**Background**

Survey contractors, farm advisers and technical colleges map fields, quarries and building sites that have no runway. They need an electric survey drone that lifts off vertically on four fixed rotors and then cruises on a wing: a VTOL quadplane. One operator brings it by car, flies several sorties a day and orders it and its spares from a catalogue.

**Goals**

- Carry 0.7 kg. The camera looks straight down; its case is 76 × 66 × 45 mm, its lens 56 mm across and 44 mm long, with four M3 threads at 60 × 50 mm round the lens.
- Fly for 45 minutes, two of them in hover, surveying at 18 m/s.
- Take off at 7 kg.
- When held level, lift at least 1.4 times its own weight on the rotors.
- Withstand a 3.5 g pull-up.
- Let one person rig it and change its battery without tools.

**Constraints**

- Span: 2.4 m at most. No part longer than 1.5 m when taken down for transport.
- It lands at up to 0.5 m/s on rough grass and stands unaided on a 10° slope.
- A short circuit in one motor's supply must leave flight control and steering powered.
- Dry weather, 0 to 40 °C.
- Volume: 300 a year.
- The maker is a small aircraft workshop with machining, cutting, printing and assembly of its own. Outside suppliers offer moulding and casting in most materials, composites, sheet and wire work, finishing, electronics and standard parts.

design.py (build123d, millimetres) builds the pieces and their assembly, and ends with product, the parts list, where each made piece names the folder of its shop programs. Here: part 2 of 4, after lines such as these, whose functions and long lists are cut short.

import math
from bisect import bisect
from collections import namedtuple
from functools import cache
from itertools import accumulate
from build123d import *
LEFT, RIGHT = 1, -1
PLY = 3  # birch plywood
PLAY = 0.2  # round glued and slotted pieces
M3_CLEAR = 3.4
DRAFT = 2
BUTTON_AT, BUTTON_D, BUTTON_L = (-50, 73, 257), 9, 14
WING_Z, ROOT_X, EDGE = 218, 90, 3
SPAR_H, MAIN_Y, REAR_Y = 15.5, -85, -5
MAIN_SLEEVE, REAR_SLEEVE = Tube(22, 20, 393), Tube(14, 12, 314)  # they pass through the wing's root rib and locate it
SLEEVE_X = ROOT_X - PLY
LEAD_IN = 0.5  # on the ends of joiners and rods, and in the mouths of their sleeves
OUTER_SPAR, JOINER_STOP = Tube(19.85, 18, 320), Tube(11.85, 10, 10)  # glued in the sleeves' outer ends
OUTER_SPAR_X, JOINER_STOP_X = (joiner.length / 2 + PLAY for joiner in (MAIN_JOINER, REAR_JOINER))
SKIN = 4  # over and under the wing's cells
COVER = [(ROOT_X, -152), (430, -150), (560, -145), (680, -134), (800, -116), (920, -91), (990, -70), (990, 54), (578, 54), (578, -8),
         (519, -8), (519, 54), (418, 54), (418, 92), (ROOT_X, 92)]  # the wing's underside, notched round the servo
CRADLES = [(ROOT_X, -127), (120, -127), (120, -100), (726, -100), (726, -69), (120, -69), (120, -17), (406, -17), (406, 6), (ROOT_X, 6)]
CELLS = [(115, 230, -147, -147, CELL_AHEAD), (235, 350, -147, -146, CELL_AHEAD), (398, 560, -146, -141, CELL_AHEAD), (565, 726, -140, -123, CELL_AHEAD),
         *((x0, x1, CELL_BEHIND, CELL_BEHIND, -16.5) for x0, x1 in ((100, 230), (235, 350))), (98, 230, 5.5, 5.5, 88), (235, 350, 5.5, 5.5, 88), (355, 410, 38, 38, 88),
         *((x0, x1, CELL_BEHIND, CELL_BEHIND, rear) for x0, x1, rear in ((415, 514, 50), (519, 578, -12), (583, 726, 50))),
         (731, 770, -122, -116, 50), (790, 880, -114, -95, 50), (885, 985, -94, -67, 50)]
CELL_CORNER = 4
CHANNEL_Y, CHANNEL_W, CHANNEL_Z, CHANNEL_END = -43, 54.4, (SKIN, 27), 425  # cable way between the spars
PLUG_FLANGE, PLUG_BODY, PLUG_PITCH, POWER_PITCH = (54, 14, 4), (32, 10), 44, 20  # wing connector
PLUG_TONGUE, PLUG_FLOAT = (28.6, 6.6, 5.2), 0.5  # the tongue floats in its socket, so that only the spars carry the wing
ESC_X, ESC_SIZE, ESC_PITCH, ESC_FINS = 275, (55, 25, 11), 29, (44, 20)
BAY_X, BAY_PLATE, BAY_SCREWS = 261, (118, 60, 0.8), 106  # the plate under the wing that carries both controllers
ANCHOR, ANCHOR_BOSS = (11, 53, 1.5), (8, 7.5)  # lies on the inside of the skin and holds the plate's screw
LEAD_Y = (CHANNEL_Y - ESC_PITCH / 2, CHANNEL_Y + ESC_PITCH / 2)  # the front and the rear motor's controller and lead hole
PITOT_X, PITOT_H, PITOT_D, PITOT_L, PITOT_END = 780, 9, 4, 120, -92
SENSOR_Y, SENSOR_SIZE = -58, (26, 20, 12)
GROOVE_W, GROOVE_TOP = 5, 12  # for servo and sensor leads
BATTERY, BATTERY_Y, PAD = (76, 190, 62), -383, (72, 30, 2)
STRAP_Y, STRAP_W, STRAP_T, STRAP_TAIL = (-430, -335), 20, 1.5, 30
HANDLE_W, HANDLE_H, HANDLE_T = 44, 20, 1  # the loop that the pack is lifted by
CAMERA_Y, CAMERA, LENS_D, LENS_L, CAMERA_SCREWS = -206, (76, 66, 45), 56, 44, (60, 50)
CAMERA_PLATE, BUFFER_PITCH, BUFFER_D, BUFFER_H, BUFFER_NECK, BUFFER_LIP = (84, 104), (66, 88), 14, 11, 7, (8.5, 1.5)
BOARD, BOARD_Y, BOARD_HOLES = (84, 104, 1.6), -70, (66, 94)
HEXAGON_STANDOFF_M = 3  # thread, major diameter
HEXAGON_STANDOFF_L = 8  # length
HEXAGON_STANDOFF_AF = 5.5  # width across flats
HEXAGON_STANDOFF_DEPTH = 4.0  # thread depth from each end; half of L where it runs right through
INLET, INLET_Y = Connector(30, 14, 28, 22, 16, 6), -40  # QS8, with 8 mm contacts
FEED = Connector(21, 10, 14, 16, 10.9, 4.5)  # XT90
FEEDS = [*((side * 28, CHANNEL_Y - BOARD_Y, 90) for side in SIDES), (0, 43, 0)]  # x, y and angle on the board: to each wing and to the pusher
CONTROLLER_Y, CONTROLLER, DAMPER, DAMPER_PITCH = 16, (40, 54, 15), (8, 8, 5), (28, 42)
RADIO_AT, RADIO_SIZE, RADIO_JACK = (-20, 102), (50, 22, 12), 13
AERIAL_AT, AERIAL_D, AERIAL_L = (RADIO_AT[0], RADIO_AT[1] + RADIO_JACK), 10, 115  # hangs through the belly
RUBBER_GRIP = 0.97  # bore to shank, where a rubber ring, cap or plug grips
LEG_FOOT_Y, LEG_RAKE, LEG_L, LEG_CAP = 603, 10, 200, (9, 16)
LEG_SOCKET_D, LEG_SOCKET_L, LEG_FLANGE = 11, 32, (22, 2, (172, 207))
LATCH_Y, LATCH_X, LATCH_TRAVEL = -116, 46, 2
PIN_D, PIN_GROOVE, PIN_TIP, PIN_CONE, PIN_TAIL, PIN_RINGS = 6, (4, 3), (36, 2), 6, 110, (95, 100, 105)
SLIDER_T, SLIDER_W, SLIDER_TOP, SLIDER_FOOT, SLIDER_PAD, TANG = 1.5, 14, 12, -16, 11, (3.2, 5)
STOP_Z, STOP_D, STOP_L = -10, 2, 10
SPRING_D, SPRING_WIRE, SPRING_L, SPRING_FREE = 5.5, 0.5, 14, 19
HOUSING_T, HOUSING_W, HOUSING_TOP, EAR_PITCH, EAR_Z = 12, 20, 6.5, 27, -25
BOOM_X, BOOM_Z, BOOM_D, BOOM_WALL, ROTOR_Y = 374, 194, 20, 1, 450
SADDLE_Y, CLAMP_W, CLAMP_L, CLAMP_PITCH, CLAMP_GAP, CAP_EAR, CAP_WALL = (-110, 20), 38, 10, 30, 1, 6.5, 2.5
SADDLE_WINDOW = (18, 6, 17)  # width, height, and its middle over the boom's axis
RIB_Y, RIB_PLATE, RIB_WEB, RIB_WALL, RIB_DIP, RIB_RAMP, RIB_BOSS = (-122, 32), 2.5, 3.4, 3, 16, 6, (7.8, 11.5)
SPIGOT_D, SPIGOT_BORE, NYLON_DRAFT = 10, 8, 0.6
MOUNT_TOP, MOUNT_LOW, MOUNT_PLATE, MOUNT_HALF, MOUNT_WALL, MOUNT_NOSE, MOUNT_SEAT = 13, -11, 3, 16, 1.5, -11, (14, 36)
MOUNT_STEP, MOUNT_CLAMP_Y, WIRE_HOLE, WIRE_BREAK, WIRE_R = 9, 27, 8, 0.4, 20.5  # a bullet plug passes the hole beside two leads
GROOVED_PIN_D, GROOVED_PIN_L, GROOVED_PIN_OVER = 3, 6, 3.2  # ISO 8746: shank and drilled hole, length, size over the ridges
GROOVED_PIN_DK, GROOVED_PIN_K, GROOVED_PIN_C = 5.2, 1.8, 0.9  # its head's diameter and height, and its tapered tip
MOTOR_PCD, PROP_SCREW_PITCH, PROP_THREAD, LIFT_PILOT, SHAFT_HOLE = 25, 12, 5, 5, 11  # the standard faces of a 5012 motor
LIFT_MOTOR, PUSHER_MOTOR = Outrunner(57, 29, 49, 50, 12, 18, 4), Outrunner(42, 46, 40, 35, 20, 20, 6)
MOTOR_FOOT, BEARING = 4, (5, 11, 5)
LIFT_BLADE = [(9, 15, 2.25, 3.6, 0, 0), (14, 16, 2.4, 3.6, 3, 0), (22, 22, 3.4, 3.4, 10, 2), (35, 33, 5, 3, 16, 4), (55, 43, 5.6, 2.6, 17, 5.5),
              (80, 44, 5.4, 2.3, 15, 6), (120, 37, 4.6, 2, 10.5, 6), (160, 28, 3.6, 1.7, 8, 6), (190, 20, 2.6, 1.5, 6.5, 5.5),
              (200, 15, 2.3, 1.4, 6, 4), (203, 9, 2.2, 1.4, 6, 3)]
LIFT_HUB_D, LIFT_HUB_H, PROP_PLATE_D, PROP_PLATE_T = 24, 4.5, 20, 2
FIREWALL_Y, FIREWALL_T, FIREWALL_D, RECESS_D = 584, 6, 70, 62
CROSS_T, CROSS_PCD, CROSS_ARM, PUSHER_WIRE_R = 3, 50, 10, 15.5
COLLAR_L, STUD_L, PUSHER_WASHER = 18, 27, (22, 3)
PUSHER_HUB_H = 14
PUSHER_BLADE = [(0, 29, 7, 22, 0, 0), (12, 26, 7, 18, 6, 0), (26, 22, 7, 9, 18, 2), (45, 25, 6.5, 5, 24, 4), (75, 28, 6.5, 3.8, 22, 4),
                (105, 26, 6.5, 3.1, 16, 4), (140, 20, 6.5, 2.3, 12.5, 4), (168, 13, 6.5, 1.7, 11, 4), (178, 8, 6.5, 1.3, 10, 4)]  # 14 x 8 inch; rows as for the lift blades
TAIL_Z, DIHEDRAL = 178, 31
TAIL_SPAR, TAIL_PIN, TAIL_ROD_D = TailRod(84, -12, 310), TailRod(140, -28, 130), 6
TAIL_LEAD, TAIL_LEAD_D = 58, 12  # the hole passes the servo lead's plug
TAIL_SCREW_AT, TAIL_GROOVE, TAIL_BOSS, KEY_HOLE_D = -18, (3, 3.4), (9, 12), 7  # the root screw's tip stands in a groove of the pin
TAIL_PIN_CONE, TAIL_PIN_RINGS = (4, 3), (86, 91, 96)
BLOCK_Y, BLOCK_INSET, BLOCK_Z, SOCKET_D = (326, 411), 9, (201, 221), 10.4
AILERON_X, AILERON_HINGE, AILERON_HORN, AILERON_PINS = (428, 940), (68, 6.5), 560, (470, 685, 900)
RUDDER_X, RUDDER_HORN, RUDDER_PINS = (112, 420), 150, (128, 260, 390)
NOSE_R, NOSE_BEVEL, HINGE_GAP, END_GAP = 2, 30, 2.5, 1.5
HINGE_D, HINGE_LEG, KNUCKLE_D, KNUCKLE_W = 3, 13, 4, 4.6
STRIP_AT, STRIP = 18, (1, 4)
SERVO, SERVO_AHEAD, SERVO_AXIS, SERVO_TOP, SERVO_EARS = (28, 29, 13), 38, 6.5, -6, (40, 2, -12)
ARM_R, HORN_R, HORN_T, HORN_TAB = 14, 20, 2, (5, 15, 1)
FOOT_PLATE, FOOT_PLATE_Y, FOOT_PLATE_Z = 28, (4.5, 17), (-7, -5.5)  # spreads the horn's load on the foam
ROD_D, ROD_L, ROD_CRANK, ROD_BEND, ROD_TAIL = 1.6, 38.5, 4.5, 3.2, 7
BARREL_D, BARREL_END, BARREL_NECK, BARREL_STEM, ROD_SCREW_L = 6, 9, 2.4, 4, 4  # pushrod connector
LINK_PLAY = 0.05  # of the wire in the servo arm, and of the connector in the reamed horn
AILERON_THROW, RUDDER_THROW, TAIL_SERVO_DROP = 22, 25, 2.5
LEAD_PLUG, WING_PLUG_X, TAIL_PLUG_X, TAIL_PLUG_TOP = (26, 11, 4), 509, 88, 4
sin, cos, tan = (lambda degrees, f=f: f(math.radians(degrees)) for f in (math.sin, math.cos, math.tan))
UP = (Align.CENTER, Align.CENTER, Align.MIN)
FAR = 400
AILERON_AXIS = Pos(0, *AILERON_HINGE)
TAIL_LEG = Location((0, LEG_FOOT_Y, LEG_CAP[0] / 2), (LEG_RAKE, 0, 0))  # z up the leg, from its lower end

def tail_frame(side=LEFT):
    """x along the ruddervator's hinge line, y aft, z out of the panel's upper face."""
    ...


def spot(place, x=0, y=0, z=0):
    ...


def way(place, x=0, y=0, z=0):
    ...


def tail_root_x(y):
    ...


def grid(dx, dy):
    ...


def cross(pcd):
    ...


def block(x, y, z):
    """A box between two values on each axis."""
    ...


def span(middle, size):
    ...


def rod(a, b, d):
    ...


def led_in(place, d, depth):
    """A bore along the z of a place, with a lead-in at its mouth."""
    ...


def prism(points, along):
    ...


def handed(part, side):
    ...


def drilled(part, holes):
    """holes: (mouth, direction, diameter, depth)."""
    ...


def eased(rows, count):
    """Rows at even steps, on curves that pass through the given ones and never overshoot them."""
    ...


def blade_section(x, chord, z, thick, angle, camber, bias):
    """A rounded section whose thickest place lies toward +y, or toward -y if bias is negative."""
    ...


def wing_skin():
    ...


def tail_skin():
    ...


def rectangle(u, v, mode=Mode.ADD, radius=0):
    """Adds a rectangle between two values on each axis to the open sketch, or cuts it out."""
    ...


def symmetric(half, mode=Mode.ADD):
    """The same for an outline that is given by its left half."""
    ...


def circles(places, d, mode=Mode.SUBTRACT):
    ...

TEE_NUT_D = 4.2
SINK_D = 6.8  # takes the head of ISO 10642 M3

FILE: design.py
def make_leg_socket():
    """Glued to the firewall's front face; the tail leg bottoms in it."""
    width, thick, z = LEG_FLANGE
    mouth, top = spot(TAIL_LEG, z=LEG_L - LEG_SOCKET_L), spot(TAIL_LEG, z=LEG_L + thick)
    web = LEG_SOCKET_D - 3
    with BuildPart() as socket:
        add(block(span(0, width), (FIREWALL_Y - thick, FIREWALL_Y), z))
        fillet(socket.edges().filter_by(Axis.Y), 5)
        add(rod(mouth, top, LEG_SOCKET_D))
        add(prism([(-web / 2, mouth.Y, z[0] + 1), (-web / 2, FIREWALL_Y - 1, z[0] + 1), (-web / 2, FIREWALL_Y - 1, top.Z - 1), (-web / 2, top.Y, top.Z - 1)], (web, 0, 0)))
        add(led_in(TAIL_LEG * Pos(0, 0, LEG_L - LEG_SOCKET_L), TAIL_ROD_D + PLAY, LEG_SOCKET_L), mode=Mode.SUBTRACT)
    return socket.part


def make_leg_cap():
    d, length = LEG_CAP
    with BuildPart() as cap:
        add(rod((0, 0, -d / 2), (0, 0, length - d / 2), d))
        fillet(cap.edges().group_by(Axis.Z)[0], d / 2 - 0.01)
        Cylinder(RUBBER_GRIP * TAIL_ROD_D / 2, length, align=UP, mode=Mode.SUBTRACT)
    return cap.part


# ---------------------------------------------------------------- wing latch, about the pin's axis in the slider's plane

def make_latch_housing():
    floor = SLIDER_FOOT - SPRING_L
    with BuildPart() as housing:
        with BuildSketch(Plane.YZ):
            rectangle(span(0, HOUSING_W), (floor - 3, HOUSING_TOP), radius=2)
            with Locations((0, EAR_Z)):
                SlotCenterToCenter(EAR_PITCH, 7)
            circles([(k * EAR_PITCH / 2, EAR_Z) for k in (-1, 1)], 2.3)  # pilot holes of the tapping screws
            Circle(PIN_D / 2 + PLAY, mode=Mode.SUBTRACT)
        extrude(amount=HOUSING_T / 2, both=True)
        add(block(span(0, SLIDER_T + 0.5), span(0, SLIDER_W + 0.6), (SLIDER_FOOT - LATCH_TRAVEL - 1, HOUSING_TOP)), mode=Mode.SUBTRACT)
        add(rod((0, 0, floor), (0, 0, HOUSING_TOP), SPRING_D + 0.6), mode=Mode.SUBTRACT)
        add(rod((HOUSING_T / 2 - STOP_L - PLAY, 0, STOP_Z), (HOUSING_T, 0, STOP_Z), STOP_D + PLAY), mode=Mode.SUBTRACT)
    return housing.part


def slider_outline(top):
    """The slider's upright part. The spring holds the foot of its eye in the pin's groove."""
    eye, eye_length = PIN_D + 0.5, PIN_D + LATCH_TRAVEL
    with BuildSketch() as outline:
        rectangle(span(0, SLIDER_W), (SLIDER_FOOT, top))
        rectangle(span(0, TANG[0]), (SLIDER_FOOT - TANG[1], SLIDER_FOOT + 2), radius=1)
        with Locations((0, -PIN_GROOVE[0] / 2 - 0.1 + eye_length / 2)):
            SlotOverall(eye_length, eye, rotation=90, mode=Mode.SUBTRACT)
        with Locations((0, STOP_Z + LATCH_TRAVEL / 2)):
            SlotOverall(STOP_D + LATCH_TRAVEL, STOP_D + PLAY, rotation=90, mode=Mode.SUBTRACT)
    return outline.face()


def make_latch_slider():
    knee = SLIDER_TOP - 2 * SLIDER_T
    with BuildPart() as slider:
        with BuildSketch(Plane.YZ):
            add(slider_outline(knee))
        extrude(amount=SLIDER_T / 2, both=True)
        with BuildSketch(Plane.XZ):  # the finger pad, bent at a radius of one thickness
            with Locations((-1.5 * SLIDER_T, knee)):
                Circle(2 * SLIDER_T)
                Circle(SLIDER_T, mode=Mode.SUBTRACT)
                Rectangle(2 * SLIDER_T, 2 * SLIDER_T, align=Align.MIN, mode=Mode.INTERSECT)
            rectangle((SLIDER_T / 2 - SLIDER_PAD, -1.5 * SLIDER_T), (SLIDER_TOP - SLIDER_T, SLIDER_TOP))
        extrude(amount=SLIDER_W / 2, both=True)
    return slider.part


PIN_RING, PIN_CHAMFER = (5.2, 2), 0.5  # the grooves key a pin in its glue
Pin = namedtuple("Pin", "tip tail cone groove rings")  # cone: diameter at the tip, length; groove: middle, diameter, width
LATCH_PIN = Pin(PIN_TIP[0], PIN_TAIL, (PIN_TIP[1], PIN_CONE), (LATCH_X, *PIN_GROOVE), PIN_RINGS)  # the groove is wider than the housing's slot, so the slider rises into it along either wall
ROOT_PIN = Pin(TAIL_PIN.start, TAIL_PIN.start + TAIL_PIN.length, TAIL_PIN_CONE, (TAIL_SCREW_AT, *TAIL_GROOVE), TAIL_PIN_RINGS)


def locking_pin(sizes):
    """Along z, with a conical nose and a groove behind it."""
    tip, tail, cone, groove, rings = sizes
    r = PIN_D / 2
    with BuildPart() as pin:
        with BuildSketch(Plane.XZ):
            Polygon((0, tip), (cone[0] / 2, tip), (r, tip + cone[1]), (r, tail - PIN_CHAMFER), (r - PIN_CHAMFER, tail), (0, tail), align=None)
            for z, d, width in (groove, *((z, *PIN_RING) for z in rings)):
                rectangle((d / 2, PIN_D), span(z, width), Mode.SUBTRACT)
        revolve(axis=Axis.Z)
    return pin.part


def make_latch_pin():
    return locking_pin(LATCH_PIN)


def make_tail_pin():
    return locking_pin(ROOT_PIN)


def tube(d, bore, length, led=None):
    """led: the diameter whose two edges have a lead-in."""
    with BuildPart() as piece:
        with BuildSketch():
            Circle(d / 2)
            if bore:
                Circle(bore / 2, mode=Mode.SUBTRACT)
        extrude(amount=length)
        if led:
            chamfer([edge for edge in piece.edges().filter_by(GeomType.CIRCLE) if abs(2 * edge.radius - led) < 0.01], LEAD_IN)
    return piece.part


def male(sizes):
    return tube(*sizes, sizes.d)


def female(sizes):
    return tube(*sizes, sizes.bore)


def make_latch_spring():
    return tube(SPRING_D, SPRING_D - 2 * SPRING_WIRE, SPRING_L)


# ---------------------------------------------------------------- control surfaces, about their hinge lines

def surface_gap(ends):
    """What the wing or tail panel gives up to its control surface."""
    return block((ends[0] - END_GAP, ends[1] + END_GAP), (-HINGE_GAP, 150), (-40, 40))


def servo_pocket(horn, drop):
    """Open to the underside. The servo lies on its side and is glued to the pocket's floor."""
    height, length, width = SERVO
    z = (-40, width / 2 - drop)
    with BuildPart() as pocket:
        with BuildSketch(Plane.XY.offset(z[0])):
            with Locations((horn, -SERVO_AHEAD)):
                middle = SERVO_AXIS - length / 2
                rectangle((SERVO_TOP - height - PLAY, SERVO_TOP + PLAY), span(middle, length + 2 * PLAY))
                rectangle(span(SERVO_EARS[2], SERVO_EARS[1] + 1), span(middle, SERVO_EARS[0] + 1))
                rectangle((SERVO_TOP - 1, 8), span(0, 24), radius=2)
        extrude(amount=z[1] - z[0])
    return pocket.part


def strip_span(horn, ends):
    return horn - 30, ends[1] - 25


def surface_blank(ends):
    """The room that a surface may take: a round nose between two bevels."""
    rise = 30
    with BuildPart() as blank:
        with BuildSketch(Plane.YZ.offset(ends[0])) as profile:
            apex = -NOSE_R / cos(NOSE_BEVEL)
            Polygon((apex, 0), (apex + rise * tan(NOSE_BEVEL), -rise), (150, -rise), (150, rise), (apex + rise * tan(NOSE_BEVEL), rise), align=None)
            fillet(profile.vertices().sort_by(Axis.X)[0], NOSE_R)
        extrude(amount=ends[1] - ends[0])
    return blank.part


def surface_slots(ends, horn, strip_top):
    """For the horn's tab and foot and for the carbon strip, open to the underside."""
    return [block(span(horn, HORN_T + PLAY), (HORN_TAB[0] - PLAY / 2, HORN_TAB[1] + PLAY / 2), (-20, HORN_TAB[2])),
            block(span(horn, FOOT_PLATE + PLAY), (FOOT_PLATE_Y[0] - PLAY / 2, FOOT_PLATE_Y[1] + PLAY / 2), (-20, FOOT_PLATE_Z[1])),
            block(span(sum(strip_span(horn, ends)) / 2, strip_span(horn, ends)[1] - strip_span(horn, ends)[0] + 1), span(STRIP_AT + 1, STRIP[0] + PLAY), (-20, strip_top))]


def knuckle_notches(pins):
    return [block(span(x, KNUCKLE_W + 1), (-10, KNUCKLE_D / 2 + 0.5), (-20, 20)) for x in pins]


def surface(skin, ends, horn, pins, strip_top):
    with BuildPart() as piece:
        add(skin)
        add(surface_blank(ends), mode=Mode.INTERSECT)
        add(surface_slots(ends, horn, strip_top) + knuckle_notches(pins), mode=Mode.SUBTRACT)
    return piece.part


def hinge_holes(side, pins, toward, axis=Pos()):
    return [(spot(axis, side * x, toward * KNUCKLE_D / 2), Vector(0, toward, 0), HINGE_D + 0.1, HINGE_LEG - 1.5) for x in pins]


AILERON_STRIP_TOP, RUDDER_STRIP_TOP = STRIP[1] - AILERON_HINGE[1], 0.5


@cache
def aileron_moulding():
    return surface(wing_skin().moved(AILERON_AXIS.inverse()), AILERON_X, AILERON_HORN, AILERON_PINS, AILERON_STRIP_TOP)


@cache
def ruddervator_moulding():
    return surface(tail_skin(), RUDDER_X, RUDDER_HORN, RUDDER_PINS, RUDDER_STRIP_TOP)


def make_left_aileron():
    return drilled(aileron_moulding(), hinge_holes(LEFT, AILERON_PINS, 1))


def make_right_aileron():
    return drilled(handed(aileron_moulding(), RIGHT), hinge_holes(RIGHT, AILERON_PINS, 1))


def make_left_ruddervator():
    return drilled(ruddervator_moulding(), hinge_holes(LEFT, RUDDER_PINS, 1))


def make_right_ruddervator():
    return drilled(handed(ruddervator_moulding(), RIGHT), hinge_holes(RIGHT, RUDDER_PINS, 1))


def make_strip(length):
    with BuildPart() as strip:
        Box(length, *STRIP, align=(Align.CENTER, Align.CENTER, Align.MAX))
    return strip.part


HORN_HOLE = ((HORN_T / 2, 0, -HORN_R), (-1, 0, 0), BARREL_NECK + LINK_PLAY, HORN_T + 3)


def horn_moulding():
    front, rear, top = HORN_TAB
    with BuildPart() as horn:
        with BuildSketch(Plane.YZ):
            Polygon((front, top), (front, -10), (-2.5, -HORN_R + 2), (2.5, -HORN_R - 2), (rear, -10), (rear, top), align=None)
            circles([(0, -HORN_R)], 3 * BARREL_NECK, Mode.ADD)
        extrude(amount=HORN_T / 2)
        with BuildSketch(Plane.YZ):
            rectangle(FOOT_PLATE_Y, FOOT_PLATE_Z)
        extrude(amount=FOOT_PLATE / 2, taper=NYLON_DRAFT)
        mirror(about=Plane.YZ)
    return horn.part


def make_horn():
    return drilled(horn_moulding(), [HORN_HOLE])


def make_pushrod():
    """Spring wire with a Z-bend in the servo arm's hole, at the origin; its straight end slides in the connector to set the neutral."""
    with BuildPart() as pushrod:
        with BuildLine() as path:
            FilletPolyline((-ROD_CRANK, -ROD_TAIL), (-ROD_CRANK, 0), (ROD_CRANK, 0), (ROD_CRANK, ROD_L + ROD_TAIL), radius=ROD_BEND)
        with BuildSketch(Plane((-ROD_CRANK, -ROD_TAIL, 0), z_dir=(0, 1, 0))):
            Circle(ROD_D / 2)
        sweep(path=path.line)
    return pushrod.part


def make_rod_connector():
    """Its neck turns in the horn, about z; the nut seats on the neck's shoulder."""
    with BuildPart() as connector:
        add(rod((0, 0, HORN_T / 2 + PLAY), (0, 0, BARREL_END), BARREL_D))
        chamfer(connector.edges().group_by(Axis.Z)[-1], 0.4)
        Cylinder(BARREL_NECK / 2, HORN_T + 2 * PLAY)
        add(rod((0, 0, -BARREL_STEM), (0, 0, 0), 2))
        add(rod((0, -BARREL_D, ROD_CRANK), (0, BARREL_D, ROD_CRANK), ROD_D + 0.1), mode=Mode.SUBTRACT)
        add(rod((0, 0, ROD_CRANK), (0, 0, BARREL_END), 3), mode=Mode.SUBTRACT)
    return connector.part


def make_hinge_fork():
    with BuildPart() as fork:
        add(rod((-KNUCKLE_W / 2, 0, 0), (KNUCKLE_W / 2, 0, 0), KNUCKLE_D))
        add(block(span(0, KNUCKLE_W), (-HINGE_GAP, 0), span(0, HINGE_D)))
        add(rod((0, -1, 0), (0, -HINGE_LEG, 0), HINGE_D))
        add(rod((-1, 0, 0), (1, 0, 0), KNUCKLE_D + 0.1), mode=Mode.SUBTRACT)
        add(rod((-1, 0, 0), (1, 0, 0), 1.2))
    return fork.part


def make_hinge_tongue():
    with BuildPart() as tongue:
        add(rod((-0.95, 0, 0), (0.95, 0, 0), KNUCKLE_D - 0.1))
        add(block(span(0, 1.9), (0, HINGE_GAP + 0.5), span(0, 2)))
        add(rod((0, HINGE_GAP, 0), (0, HINGE_LEG, 0), HINGE_D))
        add(rod((-1, 0, 0), (1, 0, 0), 1.26), mode=Mode.SUBTRACT)
    return tongue.part


def make_servo_case():
    """The output's axis is x, and its arm swings in the plane x = 0."""
    height, length, width = SERVO
    middle = SERVO_AXIS - length / 2
    with BuildPart() as case:
        add(block((SERVO_TOP - height, SERVO_TOP), span(middle, length), span(0, width)))
        fillet(case.edges().filter_by(Axis.X), 0.8)
        with BuildSketch(Plane.YZ.offset(SERVO_EARS[2])):
            rectangle(span(middle, SERVO_EARS[0]), span(0, width - 1), radius=1)
            circles([(middle + k * (SERVO_EARS[0] / 2 - 2.5), 0) for k in (-1, 1)], 2.2)
        extrude(amount=SERVO_EARS[1] / 2, both=True)
        add(rod((SERVO_TOP, 0, 0), (SERVO_TOP + 3, 0, 0), 11))  # over the output's ball bearing
        add(rod((SERVO_TOP - 4, 0, 0), (0, 0, 0), 5.06), mode=Mode.SUBTRACT)
    return case.part


def make_servo_output():
    with BuildPart() as output:
        add(rod((SERVO_TOP - 3.9, 0, 0), (0, 0, 0), 5))
        add(rod((-2.8, 0, 0), (1, 0, 0), 7.5))
        with BuildSketch(Plane.YZ):
            Polygon((-3, 0), (-2.3, -ARM_R), (2.3, -ARM_R), (3, 0), align=None)
            circles([(0, -ARM_R)], 4.6, Mode.ADD)
            circles([(0, -ARM_R)], ROD_D + LINK_PLAY)
        extrude(amount=1, both=True)
        add(rod((1, 0, 0), (2.2, 0, 0), 4))  # the arm's screw
    return output.part


# ---------------------------------------------------------------- wings, with z = 0 on the flat underside

SERVO_LEAD_AT = (SERVO_TOP - SERVO[0], -SERVO_AHEAD - 20)  # where the lead leaves the servo, from the horn on the hinge line
SERVO_GROOVE = [(CHANNEL_END - 5, CHANNEL_Y), (CHANNEL_END + 20, CHANNEL_Y), (CHANNEL_END + 66, AILERON_HINGE[0] + SERVO_LEAD_AT[1]),
                (AILERON_HORN + SERVO_LEAD_AT[0] + 2, AILERON_HINGE[0] + SERVO_LEAD_AT[1])]


def cover_blank(grow=0):
    """The underside's skin, with cradles that rise to the middle of the spars."""
    with BuildPart() as blank:
        for outline, top in ((COVER, SKIN), (CRADLES, SPAR_H)):
            with BuildSketch(Plane.XY.offset(top)):
                Polygon(*outline, align=None)
                if grow:
                    offset(amount=grow, kind=Kind.INTERSECTION)
            extrude(amount=top + 1, dir=(0, 0, -1))
    return blank.part


@cache
def wing_cells():
    height = 3 * SPAR_H
    with BuildPart() as cells:
        for x0, x1, front0, front1, rear in CELLS:
            for z in (0, height):
                lean = z * tan(DRAFT)
                with BuildSketch(Plane.XY.offset(z)) as plan:
                    Polygon((x0 + lean, front0 + lean), (x1 - lean, front1 + lean), (x1 - lean, rear - lean), (x0 + lean, rear - lean), align=None)
                    fillet(plan.vertices(), CELL_CORNER)
            loft(ruled=True)
        add(wing_skin().moved(Pos(0, 0, -SKIN)), mode=Mode.INTERSECT)
    return cells.part


@cache
def wing_hollows(side):
    """What wing and spar cover leave free between them: spar grooves, the cable way, and seats for the boom rib and the units."""
    inside = ROOT_X - 5
    with BuildPart() as hollows:
        for y, d, end in ((MAIN_Y, MAIN_SLEEVE.d, SLEEVE_X + MAIN_SLEEVE.length), (MAIN_Y, OUTER_SPAR.d, OUTER_SPAR_X + OUTER_SPAR.length),
                          (REAR_Y, REAR_SLEEVE.d, SLEEVE_X + REAR_SLEEVE.length), (LATCH_Y, PIN_D, PIN_TAIL)):
            add(rod((inside, y, SPAR_H), (end + PLAY, y, SPAR_H), d + PLAY))
        add(block((inside, CHANNEL_END), span(CHANNEL_Y, CHANNEL_W), CHANNEL_Z))
        x, (y0, y1) = BOOM_X - (CLAMP_W + PLAY) / 2, (RIB_Y[0] - PLAY / 2, RIB_Y[1] + PLAY / 2)
        main, rear = (SPAR_H + sleeve.d / 2 + RIB_WALL + PLAY / 2 for sleeve in (MAIN_SLEEVE, REAR_SLEEVE))
        add(prism([(x, y0, -1), (x, y1, -1), (x, y1, SPAR_H + 2), (x, REAR_Y + 10, rear), (x, MAIN_Y + 15, main), (x, y0, main)], (CLAMP_W + PLAY, 0, 0)))
        if side == LEFT:  # the sensor is taped to this pocket's roof
            add(block(span(PITOT_X, SENSOR_SIZE[0] + PLAY), span(SENSOR_Y, SENSOR_SIZE[1] + PLAY), (-1, SENSOR_SIZE[2])))
    return hollows.part


@cache
def wing_pockets(side):
    """All that is open to the wing's underside, but for the cells."""
    with BuildPart() as pockets:
        add(cover_blank(PLAY))
        add(wing_hollows(side))
        add(servo_pocket(AILERON_HORN, 0).moved(AILERON_AXIS))
        with BuildSketch(Plane.XY.offset(-1)):
            with BuildLine():
                FilletPolyline(*SERVO_GROOVE, radius=15)
            trace(line_width=GROOVE_W)
            rectangle((WING_PLUG_X - LEAD_PLUG[0] / 2 - 1, SERVO_GROOVE[3][0]), span(SERVO_GROOVE[3][1], LEAD_PLUG[1] + 1))  # the plug draws out past the servo's place
            if side == LEFT:
                rectangle((CHANNEL_END - 5, PITOT_X), span(SENSOR_Y, GROOVE_W))
                rectangle(span(PITOT_X, 8), (PITOT_END - 4, SENSOR_Y))
        extrude(amount=GROOVE_TOP + 1, dir=(0, 0, 1))
    return pockets.part


@cache
def wing_moulding(side):
    with BuildPart() as wing:
        add(wing_skin())
        add(surface_gap(AILERON_X).moved(AILERON_AXIS), mode=Mode.SUBTRACT)
        add(wing_pockets(side), mode=Mode.SUBTRACT)
        add(wing_cells(), mode=Mode.SUBTRACT)
    return handed(wing.part, side)


def wing_holes(side):
    pitot = [(Vector(PITOT_X, PITOT_END - 48, PITOT_H), Vector(0, 1, 0), PITOT_D + 0.1, 48)] if side == LEFT else []
    return hinge_holes(side, AILERON_PINS, -1, AILERON_AXIS) + pitot


def make_left_wing():
    return drilled(wing_moulding(LEFT), wing_holes(LEFT))


def make_right_wing():
    return drilled(wing_moulding(RIGHT), wing_holes(RIGHT))


def spar_cover(side):
    with BuildPart() as cover:
        add(cover_blank())
        add(wing_skin(), mode=Mode.INTERSECT)
        add(wing_hollows(side), mode=Mode.SUBTRACT)
        with Locations((BAY_X, CHANNEL_Y)):  # the controllers' bay, the rebate for its plate and the notches for its anchors
            Box(BAY_SCREWS - ANCHOR[0] - 2, CHANNEL_W, 2 * SPAR_H, mode=Mode.SUBTRACT)
            Box(BAY_PLATE[0] + 2 * PLAY, BAY_PLATE[1] + 2 * PLAY, 2 * BAY_PLATE[2], mode=Mode.SUBTRACT)
            with GridLocations(BAY_SCREWS, 0, 2, 1):
                Box(ANCHOR[0] + 3, ANCHOR_BOSS[0] + PLAY, 2 * SPAR_H, mode=Mode.SUBTRACT)
    return handed(cover.part, side)


def make_left_spar_cover():
    return spar_cover(LEFT)


def make_right_spar_cover():
    return spar_cover(RIGHT)


def make_controller_plate():
    """Both controllers are taped on it by their rims, with their fins over its windows."""
    with BuildPart() as plate:
        with BuildSketch():
            RectangleRounded(*BAY_PLATE[:2], 2)
            circles([(k * BAY_SCREWS / 2, 0) for k in (-1, 1)], M3_CLEAR)
            for y in LEAD_Y:
                rectangle(span(ESC_X - BAY_X, ESC_FINS[0]), span(y - CHANNEL_Y, ESC_FINS[1]), Mode.SUBTRACT, 2)
        extrude(amount=BAY_PLATE[2])
    return plate.part


def make_plate_anchor():
    low, (d, top) = BAY_PLATE[2], ANCHOR_BOSS
    with BuildPart() as anchor:
        with BuildSketch(Plane.XY.offset(SKIN)):
            RectangleRounded(*ANCHOR[:2], 2)
        extrude(amount=ANCHOR[2])
        add(rod((0, 0, low), (0, 0, top), d))
        add(rod((0, 0, low), (0, 0, low + 4), 4), mode=Mode.SUBTRACT)  # for INSERT M3 x 4
        Cylinder(M3_CLEAR / 2, top, align=UP, mode=Mode.SUBTRACT)
    return anchor.part


RIB_INSERTS = [(k * CLAMP_PITCH / 2, y) for y in SADDLE_Y for k in (-1, 1)]


RIB_HOLES = [((-CLAMP_W / 2, y, SPAR_H), (1, 0, 0), sleeve.d + PLAY, CLAMP_W + 8) for y, sleeve in ((MAIN_Y, MAIN_SLEEVE), (REAR_Y, REAR_SLEEVE))]


def rib_web():
    """Rises round each sleeve, and dips between them for the leads."""
    with BuildSketch() as web:
        ears = [(y, SPAR_H + sleeve.d / 2 + RIB_WALL, sleeve.d / 2 + RIB_WALL + 1) for y, sleeve in ((MAIN_Y, MAIN_SLEEVE), (REAR_Y, REAR_SLEEVE))]
        (a, top_a, half_a), (b, top_b, half_b) = ears
        Polygon((RIB_Y[0], 0), (RIB_Y[1], 0), (RIB_Y[1], RIB_PLATE), (b + half_b, top_b), (b - half_b, top_b), (b - half_b - RIB_RAMP, RIB_DIP),
                (a + half_a + RIB_RAMP, RIB_DIP), (a + half_a, top_a), (a - half_a, top_a), (RIB_Y[0], RIB_PLATE), align=None)
        fillet([v for v in web.vertices() if v.Y > SPAR_H], 7)
        fillet([v for v in web.vertices() if abs(v.Y - RIB_DIP) < 0.01], 4)
    return web.face()


@cache
def boom_rib_moulding():
    """Both sleeves pass through its webs, the saddles are bolted to it, and two spigots clock the boom and guard the motor leads."""
    drop = WING_Z - BOOM_Z - BOOM_D / 2 + BOOM_WALL + 0.5
    with BuildPart() as rib:
        with BuildSketch():
            for x in CLAMP_SCREWS:
                rectangle(span(x, RIB_WEB), (RIB_Y[0] - 1, RIB_Y[1] + 1))
        extrude(amount=2 * SPAR_H, taper=NYLON_DRAFT)
        with BuildSketch(Plane.YZ):
            add(rib_web())
        extrude(amount=CLAMP_W / 2, both=True, mode=Mode.INTERSECT)
        with BuildSketch():
            rectangle(span(0, CLAMP_W), RIB_Y, radius=1.5)
        extrude(amount=RIB_PLATE)
        with BuildSketch():
            circles(RIB_INSERTS, RIB_BOSS[0], Mode.ADD)
        extrude(amount=RIB_BOSS[1], taper=NYLON_DRAFT)
        with BuildSketch():
            circles([(0, y) for y in LEAD_Y], SPIGOT_D + 2 * drop * tan(NYLON_DRAFT), Mode.ADD)
        extrude(amount=-drop, taper=NYLON_DRAFT)
        with Locations(*[(0, y, -drop) for y in LEAD_Y]):
            Cone(SPIGOT_BORE / 2, SPIGOT_BORE / 2 + (drop + RIB_PLATE) * tan(NYLON_DRAFT), drop + RIB_PLATE, align=UP, mode=Mode.SUBTRACT)
        with Locations(*RIB_INSERTS):
            Cone(2.005, 1.952, 6, align=UP, mode=Mode.SUBTRACT)  # tapered for INSERT M3 x 6
            Cylinder(M3_CLEAR / 2, RIB_BOSS[1] - RIB_PLATE, align=UP, mode=Mode.SUBTRACT)
    return rib.part


def make_boom_rib():
    return drilled(boom_rib_moulding(), RIB_HOLES)


# ---------------------------------------------------------------- tail, in the frame of its hinge line

@cache
def tail_pockets():
    """Open to the panel's underside: channels for the two rods and the servo's lead, and the servo's pocket."""
    with BuildPart() as pockets:
        for (ahead, start, length), d in ((TAIL_SPAR, TAIL_ROD_D + PLAY), (TAIL_PIN, TAIL_ROD_D + PLAY),
                                          ((TAIL_LEAD, 0, RUDDER_HORN + SERVO_LEAD_AT[0] + 1), GROOVE_W)):
            with BuildSketch(Plane.YZ.offset(start)):
                circles([(-ahead, 0)], d, Mode.ADD)
                rectangle(span(-ahead, d), (-40, 0))
            extrude(amount=length + PLAY)
        add(block(span(TAIL_PLUG_X, LEAD_PLUG[0] + 1), span(-TAIL_LEAD, GROOVE_W + 1), (-40, TAIL_PLUG_TOP)))
        add(servo_pocket(RUDDER_HORN, TAIL_SERVO_DROP))
    return pockets.part


@cache
def tail_moulding():
    with BuildPart() as panel:
        add(tail_skin())
        add(surface_gap(RUDDER_X), mode=Mode.SUBTRACT)
        add(tail_pockets(), mode=Mode.SUBTRACT)
    return panel.part


def make_left_tail_panel():
    return drilled(tail_moulding(), hinge_holes(LEFT, RUDDER_PINS, -1))


def make_right_tail_panel():
    return drilled(handed(tail_moulding(), RIGHT), hinge_holes(RIGHT, RUDDER_PINS, -1))


def socket_mouth(ahead):
    """The funnel that leads a tail rod into its socket, where the rod meets the block's slanted cheek."""
    frame, length = tail_frame(), 10
    beyond = lambda x: (p := spot(frame, x, -ahead)).X - tail_root_x(p.Y) + BLOCK_INSET
    cheek = beyond(0) / (beyond(0) - beyond(1))
    r = (TAIL_ROD_D + PLAY) / 2
    return Solid.make_cone(r, r + 2 * LEAD_IN, length, Plane(spot(frame, cheek - 0.6 * length, -ahead), z_dir=way(frame, 1)))


def make_tail_block():
    """Sockets for the rods of both tail panels, between a keel and two cheeks that are keyed into the foam."""
    frame, (y0, y1), (z0, z1) = tail_frame(), BLOCK_Y, BLOCK_Z
    cheek = lambda inset: [(tail_root_x(y) - BLOCK_INSET - inset, y, z0) for y in BLOCK_Y]
    with BuildPart() as piece:
        for ahead, start, _ in (TAIL_SPAR, TAIL_PIN):
            add(rod(spot(frame, start - 4, -ahead), spot(frame, start + 70, -ahead), SOCKET_D))
        add(prism([(0, y0 - 20, 0), *((x, y, 0) for x, y, _ in cheek(0)), (0, y1, 0)], (0, 0, FAR)) + block((0, 30), (y0 - 20, y1), (0, FAR)), mode=Mode.INTERSECT)
        add(prism(cheek(0) + cheek(3)[::-1], (0, 0, z1 - z0)))
        add(block((0, 9), (y0 - 8, y1 - 20), (TAIL_Z, TAIL_Z + 7)))  # keel
        add(block((0, tail_root_x(y1) - BLOCK_INSET - 1), (y1 - 12, y1), (z1 - 3, z1)))  # tie across the spars
        under_pin = lambda depth: spot(frame, TAIL_SCREW_AT, -TAIL_PIN.ahead, -depth)
        add(rod(under_pin(0), under_pin(TAIL_BOSS[1]), TAIL_BOSS[0]))
        for ahead, start, length in (TAIL_SPAR, TAIL_PIN):
            add(rod(spot(frame, start - PLAY, -ahead), spot(frame, start + length, -ahead), TAIL_ROD_D + PLAY), mode=Mode.SUBTRACT)
            add(socket_mouth(ahead), mode=Mode.SUBTRACT)
        for depth, d in ((TAIL_BOSS[1] - 6, 4), (0, M3_CLEAR)):  # the insert and the root screw
            add(rod(under_pin(TAIL_BOSS[1]), under_pin(depth), d), mode=Mode.SUBTRACT)
        mirror(about=Plane.YZ)
    return piece.part


# ---------------------------------------------------------------- booms, about the boom's axis

BOOM_END = ROTOR_Y - MOUNT_SEAT[0]
BOOM_HOLES = [*((k * (ROTOR_Y - MOUNT_CLAMP_Y), GROOVED_PIN_OVER + 0.1) for k in (-1, 1)), *((y, SPIGOT_D + 0.4) for y in LEAD_Y)]
CLAMP_SCREWS = (-CLAMP_PITCH / 2, CLAMP_PITCH / 2)
CLAMP_CORNER = 3


def make_boom():
    with BuildPart() as boom:
        with BuildSketch(Plane.XZ):
            Circle(BOOM_D / 2)
            Circle(BOOM_D / 2 - BOOM_WALL, mode=Mode.SUBTRACT)
        extrude(amount=BOOM_END, both=True)
        for y, d in BOOM_HOLES:
            with Locations((0, y)):
                Cylinder(d / 2, BOOM_D, align=UP, mode=Mode.SUBTRACT)
    return boom.part


def saddle_profile():
    width, height, middle = SADDLE_WINDOW
    with BuildSketch() as profile:
        rectangle(span(0, CLAMP_W), (CLAMP_GAP / 2, WING_Z - BOOM_Z), radius=1.5)
        Circle(BOOM_D / 2, mode=Mode.SUBTRACT)
        with Locations((0, middle)):
            SlotOverall(width, height, mode=Mode.SUBTRACT)
    return profile.face()


def cap_profile():
    with BuildSketch() as profile:
        Circle(BOOM_D / 2 + CAP_WALL)
        rectangle(span(0, CLAMP_W), (-CLAMP_GAP / 2, BOOM_D), Mode.SUBTRACT)
        rectangle(span(0, CLAMP_W), (-CLAMP_GAP / 2 - CAP_EAR, -CLAMP_GAP / 2), radius=1)
        fillet([v for v in profile.vertices() if abs(v.Y + CLAMP_GAP / 2 + CAP_EAR) < 0.01 and abs(v.X) < CLAMP_PITCH / 2], CLAMP_CORNER)
        Circle(BOOM_D / 2, mode=Mode.SUBTRACT)
    return profile.face()


def clamp_half(profile):
    """The boom's axis is z, and y is up."""
    with BuildPart() as half:
        with BuildSketch():
            add(profile)
        extrude(amount=CLAMP_L)
        add([rod((x, -BOOM_D, CLAMP_L / 2), (x, 2 * BOOM_D, CLAMP_L / 2), M3_CLEAR) for x in CLAMP_SCREWS], mode=Mode.SUBTRACT)
    return half.part


def make_saddle():
    return clamp_half(saddle_profile())


def make_clamp_cap():
    return clamp_half(cap_profile())


def mount_plan():
    with BuildSketch() as plan:
        circles([(0, MOUNT_NOSE)], 2 * MOUNT_HALF, Mode.ADD)
        rectangle(span(0, 2 * MOUNT_HALF), (MOUNT_NOSE, MOUNT_SEAT[1]))
        rectangle(span(0, CLAMP_W), (MOUNT_SEAT[0] + 4, MOUNT_SEAT[1]), radius=3)
        fillet([v for v in plan.vertices() if abs(v.Y - MOUNT_SEAT[0] - 4) < 0.01], 5)
    return plan.face()


def mount_pocket():
    with BuildSketch() as pocket:
        half = MOUNT_HALF - MOUNT_WALL
        circles([(0, MOUNT_NOSE)], 2 * half, Mode.ADD)
        rectangle(span(0, 2 * half), (MOUNT_NOSE, MOUNT_SEAT[0]))
        fillet(pocket.vertices().group_by(Axis.Y)[-1], 4.5)
    return pocket.face()

def make_motor_mount():
    """A pod under the motor, hollow for its screws and leads. The boom comes from +y."""
    with BuildPart() as mount:
        with BuildSketch(Plane.XY.offset(MOUNT_LOW)):
            add(mount_plan())
        extrude(amount=MOUNT_TOP - MOUNT_LOW)
        with BuildSketch(Plane.XY.offset(MOUNT_LOW)):
            add(mount_pocket())
        extrude(amount=MOUNT_TOP - MOUNT_PLATE - MOUNT_LOW, mode=Mode.SUBTRACT)
        add(block(span(0, 2 * CLAMP_W), (MOUNT_STEP, 2 * MOUNT_SEAT[1]), (MOUNT_LOW, CLAMP_GAP / 2)), mode=Mode.SUBTRACT)
        add(rod((0, MOUNT_SEAT[0] - 1, 0), (0, 2 * MOUNT_SEAT[1], 0), BOOM_D), mode=Mode.SUBTRACT)
        with BuildSketch():
            circles(cross(MOTOR_PCD), M3_CLEAR, Mode.ADD)
            circles([(0, 0)], SHAFT_HOLE, Mode.ADD)  # clears the shaft's end
            circles([(0, -WIRE_R)], WIRE_HOLE, Mode.ADD)
            circles([(0, MOUNT_CLAMP_Y)], GROOVED_PIN_D, Mode.ADD)
            circles([(x, MOUNT_CLAMP_Y) for x in CLAMP_SCREWS], 3, Mode.ADD)
        extrude(amount=MOUNT_TOP, mode=Mode.SUBTRACT)
        chamfer([edge for edge in mount.edges().filter_by(GeomType.CIRCLE) if abs(edge.radius - WIRE_HOLE / 2) < 0.01], WIRE_BREAK)  # spares the leads
    return mount.part


# ---------------------------------------------------------------- propellers, with z = 0 on the lift hub's seat and on the pusher hub's rear end

LIFT_STATIONS = eased(LIFT_BLADE, 20)
PROP_SCREWS = [(k * PROP_SCREW_PITCH / 2, 0) for k in (-1, 1)]
BELL_HOLES = PROP_SCREWS + [(y, x) for x, y in PROP_SCREWS]


@cache
def make_anticlockwise_propeller():
    blade = Solid.make_loft([blade_section(*row, 0.5) for row in LIFT_STATIONS])
    with BuildPart() as propeller:
        Cylinder(LIFT_HUB_D / 2, LIFT_HUB_H, align=UP)
        with PolarLocations(0, 2):
            add(blade)
        with Locations(*PROP_SCREWS):
            Cylinder(1.6, 4 * LIFT_HUB_H, mode=Mode.SUBTRACT)
        Cylinder((LIFT_MOTOR.shaft + 0.05) / 2, 4 * LIFT_HUB_H, mode=Mode.SUBTRACT)
    return propeller.part


def make_clockwise_propeller():
    return handed(make_anticlockwise_propeller(), RIGHT)


def make_propeller_plate():
    with BuildPart() as plate:
        with BuildSketch():
            Circle(PROP_PLATE_D / 2)
            Circle(LIFT_MOTOR.shaft / 2 + PLAY, mode=Mode.SUBTRACT)
            circles(PROP_SCREWS, 3.2)
        extrude(amount=PROP_PLATE_T)
    return plate.part


@cache
def pusher_skin():
    """One flowing body from tip to tip: cambered, flat on its driving face and thin at its trailing edge."""
    half = [(*row, 0.7 * min(row[0] / PUSHER_BLADE[2][0], 1)) for row in PUSHER_BLADE]
    rows = [(-r, chord, z, thick, -angle, camber, -bias) for r, chord, z, thick, angle, camber, bias in half[:0:-1]] + half
    return Solid.make_loft([blade_section(*row) for row in eased(rows, 41)])


def make_pusher_propeller():
    with BuildPart() as propeller:
        add(pusher_skin())
        add(block(span(0, 2 * FAR), span(0, FAR), (0, PUSHER_HUB_H)), mode=Mode.INTERSECT)
        Cylinder(PUSHER_MOTOR.shaft / 2 + 0.05, 4 * PUSHER_HUB_H, mode=Mode.SUBTRACT)
    return propeller.part


def make_pusher_washer():
    return tube(PUSHER_WASHER[0], PUSHER_MOTOR.shaft + 0.4, PUSHER_WASHER[1])


def pusher_cross_blank():
    with BuildPart() as plate:
        with BuildSketch():
            for angle in (45, 135):
                SlotCenterToCenter(CROSS_PCD, CROSS_ARM, rotation=angle)
            Circle(11)
            Circle(SHAFT_HOLE / 2, mode=Mode.SUBTRACT)
            circles(cross(CROSS_PCD), M3_CLEAR)
        extrude(amount=CROSS_T)
    return plate.part


def make_pusher_cross():
    with BuildPart() as plate:
        add(pusher_cross_blank())
        with Locations(*[Location((x, y, 0), (180, 0, 0)) for x, y in cross(MOTOR_PCD)]):
            CounterSinkHole(M3_CLEAR / 2, SINK_D / 2, counter_sink_angle=90)
    return plate.part


# ---------------------------------------------------------------- bought units

def bearing_heights(motor):
    return 0.5, motor.height - 5.5 - BEARING[2]


def make_motor_base(motor):
    """The foot and the tube that carries the stator outside and the bearings inside."""
    with BuildPart() as base:
        with BuildSketch():
            Circle(motor.base / 2)
            with PolarLocations(motor.base / 2, 4):
                Circle(motor.base * 0.19, mode=Mode.SUBTRACT)
            circles(cross(MOTOR_PCD), 3)
        extrude(amount=MOTOR_FOOT)
        Cylinder(8, motor.height - 5.5, align=UP)
        Cylinder(BEARING[1] / 2 - 0.8, motor.height, align=UP, mode=Mode.SUBTRACT)
        low, high = bearing_heights(motor)
        add([rod((0, 0, a), (0, 0, b), BEARING[1]) for a, b in ((0, low + BEARING[2]), (high, motor.height))], mode=Mode.SUBTRACT)
    return base.part


def make_motor_stator(motor):
    low, high = MOTOR_FOOT + 1, motor.height - 5.5
    with BuildPart() as stator:
        with Locations((0, 0, (low + high) / 2)):
            Cylinder(motor.stator / 2, motor.stack)  # the teeth's tips
            Cylinder(motor.stator / 2 - 1, high - low)  # the coils stand out above and below
            Cylinder(8, motor.height, mode=Mode.SUBTRACT)
            with PolarLocations(motor.stator * 0.45, 12, 15):
                Box(motor.stator * 0.3, motor.stator * 0.04, motor.height, mode=Mode.SUBTRACT)
    return stator.part


def make_motor_bearing():
    return tube(BEARING[1], BEARING[0] + 0.04, BEARING[2])


def motor_bell(motor):
    gap, top = motor.stator / 2 + 0.25, motor.height - 1
    with BuildPart() as bell:
        with BuildSketch(Plane.XY.offset(MOTOR_FOOT + 0.5)):
            Circle(motor.bell / 2)
            Circle(gap + 1.8, mode=Mode.SUBTRACT)
            with PolarLocations(gap + 1, 14):
                Rectangle(2, motor.stator * 0.17)  # magnets
        extrude(amount=top - MOTOR_FOOT - 1.5)
        with BuildSketch(Plane.XY.offset(top - 2)):
            Circle(motor.bell / 2)
            with PolarLocations((motor.seat + motor.stator) / 4 + 0.3, 6, 30):
                RectangleRounded((motor.stator - motor.seat) / 2 - 2, motor.stator * 0.22, 2, mode=Mode.SUBTRACT)  # air windows
        extrude(amount=2)
        chamfer(bell.edges().group_by(Axis.Z)[-1].sort_by(SortBy.LENGTH)[-1], 0.8)
        add(rod((0, 0, motor.height - 5.4), (0, 0, motor.height), motor.seat))
        add(rod((0, 0, -1), (0, 0, motor.height), BEARING[0]))
        add(rod((0, 0, -1), (0, 0, 0.4), 8))  # retaining collar
    return bell.part


def make_lift_bell():
    top = LIFT_MOTOR.height
    with BuildPart() as bell:
        add(motor_bell(LIFT_MOTOR))
        add(rod((0, 0, top), (0, 0, top + LIFT_PILOT), LIFT_MOTOR.shaft))
        chamfer(bell.edges().group_by(Axis.Z)[-1], 0.4)
        add([rod((x, y, top - PROP_THREAD), (x, y, top), 3) for x, y in BELL_HOLES], mode=Mode.SUBTRACT)
    return bell.part


PUSHER_SEAT = PUSHER_MOTOR.height + COLLAR_L


def make_pusher_bell():
    with BuildPart() as bell:
        add(motor_bell(PUSHER_MOTOR))
        add(rod((0, 0, PUSHER_MOTOR.height), (0, 0, PUSHER_SEAT), PUSHER_MOTOR.seat))
        add(rod((0, 0, PUSHER_SEAT), (0, 0, PUSHER_SEAT + STUD_L), PUSHER_MOTOR.shaft))
        chamfer(bell.edges().group_by(Axis.Z)[-1], 0.6)
    return bell.part


def make_case(size, radius=2):
    """A unit in a plain case, standing on z = 0."""
    with BuildPart() as case:
        with BuildSketch():
            RectangleRounded(*size[:2], radius)
        extrude(amount=size[2])
        chamfer(case.edges().group_by(Axis.Z)[-1], min(radius, size[2]) / 3)
    return case.part


def make_speed_controller(size):
    """Its leads leave at the two ends; the heat sink's fins stand on z = 0 and lie across x."""
    with BuildPart() as controller:
        add(make_case(size, 1))
        with GridLocations(4, 0, int(size[0] // 4) - 2, 1):
            Box(2, size[1] - 4, 5, mode=Mode.SUBTRACT)
    return controller.part


PORTS = dict(zip(("sense", "servo rails", "camera", "receiver", "right wing", "left wing", "buzzer", "pusher", "button", "satellites", "right tail", "left tail", "radio"),
                 ((x, y) for y in range(-21, 22, 7) for x in (-10, 10))))
PORT, BUTTON_PORT = (12, 5, 3), (7, 4, 3)  # the button's three-pin plug passes the button's hole


def make_flight_controller():
    with BuildPart() as controller:
        add(make_case(CONTROLLER, 3))
        for name, (x, y) in PORTS.items():
            with Locations((x, y, CONTROLLER[2])):
                Box(*(BUTTON_PORT if name == "button" else PORT), align=UP)  # keyed plugs in their sockets
    return controller.part


def make_pad(size):
    with BuildPart() as pad:
        Box(*size, align=UP)
    return pad.part


def poles(connector, x=0, y=0, angle=0):
    """Where its plus and its minus pin stand."""
    return [(x + k * connector.pitch / 2 * cos(angle), y + k * connector.pitch / 2 * sin(angle)) for k in (-1, 1)]


def make_power_board():
    with BuildPart() as board:
        with BuildSketch():
            RectangleRounded(*BOARD[:2], 4)
            circles(grid(*BOARD_HOLES), 3.2)
            circles(poles(INLET, 0, INLET_Y), INLET.hole)
            circles([pin for at in FEEDS for pin in poles(FEED, *at)], FEED.hole)
        extrude(amount=BOARD[2])
    return board.part


INLET_BACK = Location((0, INLET_Y + INLET.height / 2, INLET.height / 2), (90, 0, 0))  # the battery socket lies on the board and faces forward
PLUG_DEPTH, PLUG_GRIP = 10, 0.04


def keyed_shell(c, z):
    """The chamfered end, at +x, is the minus pole, as on every XT90."""
    with BuildPart() as shell:
        add(block(span(0, c.width), span(0, c.height), z))
        chamfer(shell.edges().filter_by(Axis.Z).group_by(Axis.X)[-1], 2)
    return shell.part


def power_socket(c, back, pins):
    with BuildPart() as socket:
        add(keyed_shell(c, (0, c.socket)).moved(back))
        add(block(span(-1, c.width - 5), span(0, c.height - 2.4), (c.socket - PLUG_DEPTH, c.socket)).moved(back), mode=Mode.SUBTRACT)
        add([rod((x, y, -BOARD[2] - 1), (x, y, 0), c.hole - 0.1) for x, y in pins])
    return socket.part


def make_power_plug(c):
    """Seated in a socket whose back lies on z = 0."""
    with BuildPart() as plug:
        add(block(span(-1, c.width - 5 + PLUG_GRIP), span(0, c.height - 2.4), (c.socket - PLUG_DEPTH + PLAY, c.socket)))
        chamfer(plug.edges().group_by(Axis.Z)[0], LEAD_IN)
        add(keyed_shell(c, (c.socket, c.socket + c.plug)))
    return plug.part


def make_battery_socket():
    return power_socket(INLET, INLET_BACK, poles(INLET, 0, INLET_Y))


def make_feed_socket():
    return power_socket(FEED, Pos(), poles(FEED))


def connector_half():
    """Mates toward +z on the plane z = 0; its flange lies behind the rib."""
    with BuildPart() as half:
        add(block(span(0, PLUG_BODY[0]), span(0, PLUG_BODY[1]), (-PLY, 0)))
        with BuildSketch(Plane.XY.offset(-PLY)):
            RectangleRounded(*PLUG_FLANGE[:2], 2)
            circles([(k * PLUG_PITCH / 2, 0) for k in (-1, 1)], 3)
        extrude(amount=-PLUG_FLANGE[2])
    return half.part


def make_wing_socket():
    with BuildPart() as socket:
        add(connector_half())
        add(block(*(span(0, size + 2 * PLUG_FLOAT) for size in PLUG_TONGUE[:2]), (-PLUG_TONGUE[2] - 0.3, 0)), mode=Mode.SUBTRACT)
    return socket.part


def make_wing_plug():
    with BuildPart() as plug:
        add(connector_half())
        Box(*PLUG_TONGUE, align=UP)
        chamfer(plug.edges().group_by(Axis.Z)[-1], 0.8)
    return plug.part


def make_lead_plug(size):
    with BuildPart() as plug:
        Box(*size)
        chamfer(plug.edges().filter_by(Axis.X).group_by(Axis.Z)[-1], 0.8)  # the key
    return plug.part


def make_battery():
    with BuildPart() as pack:
        Box(*BATTERY, align=UP)
        fillet(pack.edges().filter_by(Axis.Y), 4)
    return pack.part


def make_battery_strap():
    """From the tray's underside round the battery; its end overlaps across the top and down one side, 109 mm in all."""
    height = PLY + PAD[2] + BATTERY[2]
    with BuildPart() as strap:
        with BuildSketch(Plane.XZ):
            rectangle(span(0, BATTERY[0] + 2 * STRAP_T), (-STRAP_T, height + STRAP_T), radius=STRAP_T + 0.1)
            rectangle((-BATTERY[0] / 2, BATTERY[0] / 2 + 2 * STRAP_T), (height - STRAP_TAIL, height + 2 * STRAP_T), radius=1)
            rectangle(span(0, BATTERY[0]), (0, height), Mode.SUBTRACT, 0.1)
        extrude(amount=STRAP_W / 2, both=True)
    return strap.part


def make_battery_handle():
    """A webbing loop, taped round the middle of the pack, that stands up for two fingers."""
    half, top = BATTERY[0] / 2, BATTERY[2]
    with BuildPart() as handle:
        with BuildSketch(Plane.XZ):
            for grow, mode in ((HANDLE_T, Mode.ADD), (0, Mode.SUBTRACT)):
                symmetric([(half + grow, -grow), (half + grow, top + grow / 2), ((HANDLE_W + grow) / 2, top + HANDLE_H + grow)], mode)
        extrude(amount=STRAP_W / 2, both=True)
    return handle.part


def make_camera():
    """Looks down; z = 0 is the face round its lens."""
    with BuildPart() as camera:
        add(make_case(CAMERA, 4))
        add(rod((0, 0, -LENS_L), (0, 0, 0), LENS_D))
        chamfer(camera.edges().group_by(Axis.Z)[0], 2)
        add(rod((0, 0, -LENS_L), (0, 0, 3 - LENS_L), LENS_D - 14), mode=Mode.SUBTRACT)
        with Locations(*grid(*CAMERA_SCREWS)):
            Cylinder(1.5, 6, align=UP, mode=Mode.SUBTRACT)
    return camera.part


SMA_D, SMA_L = 6.35, 7


def make_telemetry_radio():
    with BuildPart() as radio:
        add(make_case(RADIO_SIZE, 1))
        add(rod((RADIO_JACK, 0, -SMA_L), (RADIO_JACK, 0, 0), SMA_D))  # SMA jack
    return radio.part


def make_aerial():
    with BuildPart() as aerial:
        add(rod((0, 0, -AERIAL_L), (0, 0, -1), AERIAL_D))
        fillet(aerial.edges().group_by(Axis.Z)[0], 4)
        add(rod((0, 0, -SMA_L), (0, 0, 0), SMA_D), mode=Mode.SUBTRACT)
    return aerial.part


def make_pitot_tube():
    with BuildPart() as pitot:
        Cylinder(PITOT_D / 2, PITOT_L, align=UP)
        fillet(pitot.edges().group_by(Axis.Z)[-1], 1.2)
        Cylinder(0.6, PITOT_L, align=UP, mode=Mode.SUBTRACT)
    return pitot.part


def make_safety_button():
    with BuildPart() as button:
        add(rod((0, 0, -BUTTON_L), (0, 0, 0), BUTTON_D))
        add(rod((0, 0, 0), (0, 0, 2), BUTTON_D - 2))
        fillet(button.edges().group_by(Axis.Z)[-1], 1)
    return button.part


def make_buffer_rubber():
    """A hollow ball with a neck and a lip at each end, which button into the two plates. Four carry the camera at 19 Hz."""
    half, (lip, lip_t), wall = BUFFER_H / 2, BUFFER_LIP, 1.5
    with BuildPart() as ball:
        Sphere(BUFFER_D / 2)
        Box(BUFFER_D, BUFFER_D, BUFFER_H, mode=Mode.INTERSECT)
        Cylinder(BUFFER_NECK / 2, BUFFER_H + 2 * PLY)
        add([rod((0, 0, k * (half + PLY)), (0, 0, k * (half + PLY + lip_t)), lip) for k in (-1, 1)])
        Sphere(BUFFER_D / 2 - wall, mode=Mode.SUBTRACT)
        Cylinder(BUFFER_NECK / 2 - wall, 3 * BUFFER_H, mode=Mode.SUBTRACT)
    return ball.part


def make_tee_nut():
    with BuildPart() as nut:
        add(rod((0, 0, -0.8), (0, 0, 0), 9))
        add(rod((0, 0, 0), (0, 0, FIREWALL_T - 1), TEE_NUT_D))
        Cylinder(1.5, 4 * FIREWALL_T, mode=Mode.SUBTRACT)
    return nut.part


# ---------------------------------------------------------------- standard parts

def hexagon(across, z):
    return Solid.extrude(Face(Wire.make_polygon([(across / 2 / cos(30) * cos(a), across / 2 / cos(30) * sin(a), z[0]) for a in range(0, 360, 60)])), (0, 0, z[1] - z[0]))


def make_cap_screw(length):
    """ISO 4762 M3."""
    with BuildPart() as screw:
        Cylinder(2.75, 3, align=UP)
        add(rod((0, 0, -length), (0, 0, 0), 3))
        chamfer(screw.edges().group_by(Axis.Z)[-1] + screw.edges().group_by(Axis.Z)[0], 0.3)
        add(hexagon(2.5, (1.35, 3)), mode=Mode.SUBTRACT)
    return screw.part


def make_sunk_screw(length):
    """ISO 10642 M3."""
    with BuildPart() as screw:
        with BuildSketch(Plane.XZ):
            Polygon((0, 0), (0, -length), (1.2, -length), (1.5, 0.3 - length), (1.5, -1.86), (3.36, 0), align=None)
        revolve(axis=Axis.Z)
        add(hexagon(2, (-1.3, 0)), mode=Mode.SUBTRACT)
    return screw.part


def make_button_screw(length):
    """ISO 7380 M3."""
    with BuildPart() as screw:
        with BuildSketch(Plane.XZ):
            Polygon((0, -length), (1.15, -length), (1.5, 0.36 - length), (1.5, 0), (2.85, 0), (2.85, 0.25), (2.6, 0.66), (1.25, 1.65), (0, 1.65), align=None)
        revolve(axis=Axis.Z)
        add(hexagon(2, (0.5, 1.65)), mode=Mode.SUBTRACT)
    return screw.part


def make_tapping_screw():
    """2.9 x 13, pan head."""
    with BuildPart() as screw:
        with BuildSketch(Plane.XZ):
            Polygon((0, -13), (0.3, -13), (1.45, -10.7), (1.45, 0), (2.75, 0), (2.75, 1.4), (1.8, 2.4), (0, 2.4), align=None)
        revolve(axis=Axis.Z)
    return screw.part


def make_set_screw(d, length):
    """ISO 4026."""
    with BuildPart() as screw:
        add(rod((0, 0, -length), (0, 0, 0), d))
        chamfer(screw.edges().group_by(Axis.Z)[0], 0.115 * d)
        add(hexagon(d / 2, (-0.38 * length, 0)), mode=Mode.SUBTRACT)
    return screw.part


def make_nut(d, across, body, height):
    """ISO 10511 with its nylon ring."""
    with BuildPart() as nut:
        add(hexagon(across, (0, body)))
        Cylinder(across * 0.47, height, align=UP)
        Cylinder(d / 2, height, align=UP, mode=Mode.SUBTRACT)
    return nut.part


def make_hexagon_standoff_standoff():
    up = (Align.CENTER, Align.CENTER, Align.MIN)
    with BuildPart() as standoff:
        Cylinder(0.59 * HEXAGON_STANDOFF_AF, HEXAGON_STANDOFF_L, align=up)
        chamfer(standoff.edges().filter_by(GeomType.CIRCLE), 0.08 * HEXAGON_STANDOFF_AF)  # turned ends, which cut the hexagon's corners
        with BuildSketch():
            RegularPolygon(HEXAGON_STANDOFF_AF / 2, 6, major_radius=False, rotation=30)
        extrude(amount=HEXAGON_STANDOFF_L, mode=Mode.INTERSECT)
        with Locations((0, 0, 0), (0, 0, HEXAGON_STANDOFF_L - HEXAGON_STANDOFF_DEPTH)):
            Cylinder(HEXAGON_STANDOFF_M / 2, HEXAGON_STANDOFF_DEPTH, align=up, mode=Mode.SUBTRACT)  # threads, at their major diameter
    return standoff.part


def make_insert(d, length):
    with BuildPart() as insert:
        add(rod((0, 0, -length), (0, 0, 0), d + 1))
        Cylinder(d / 2, 3 * length, mode=Mode.SUBTRACT)
    return insert.part


def make_dowel(d, length):
    with BuildPart() as dowel:
        Cylinder(d / 2, length, align=UP)
        chamfer(dowel.edges().filter_by(GeomType.CIRCLE), min(d / 10, 0.3))
    return dowel.part


def make_grooved_pin_pin():
    with BuildPart() as pin:
        with BuildSketch():
            Circle(GROOVED_PIN_D / 2)
            for side in (-17, 17):  # a ridge stands up on both sides of each groove
                with PolarLocations(GROOVED_PIN_OVER / 2 - 0.07 * GROOVED_PIN_D, 3, start_angle=side - 90):
                    Circle(0.07 * GROOVED_PIN_D)
            with PolarLocations(GROOVED_PIN_D / 2, 3, start_angle=-90):
                Rectangle(0.2 * GROOVED_PIN_D, 0.2 * GROOVED_PIN_D, rotation=45, mode=Mode.SUBTRACT)
        extrude(amount=-(GROOVED_PIN_L - GROOVED_PIN_C))
        with Locations((0, 0, -GROOVED_PIN_L + GROOVED_PIN_C / 2)):
            Cone(0.38 * GROOVED_PIN_D, 0.49 * GROOVED_PIN_D, GROOVED_PIN_C)
        with BuildSketch(Plane.XZ):
            with BuildLine():
                TangentArc((0, GROOVED_PIN_K), (GROOVED_PIN_DK / 2, 0), tangent=(1, 0))
                Polyline((GROOVED_PIN_DK / 2, 0), (0, 0), (0, GROOVED_PIN_K))
            make_face()
        revolve(axis=Axis.Z)
    return pin.part
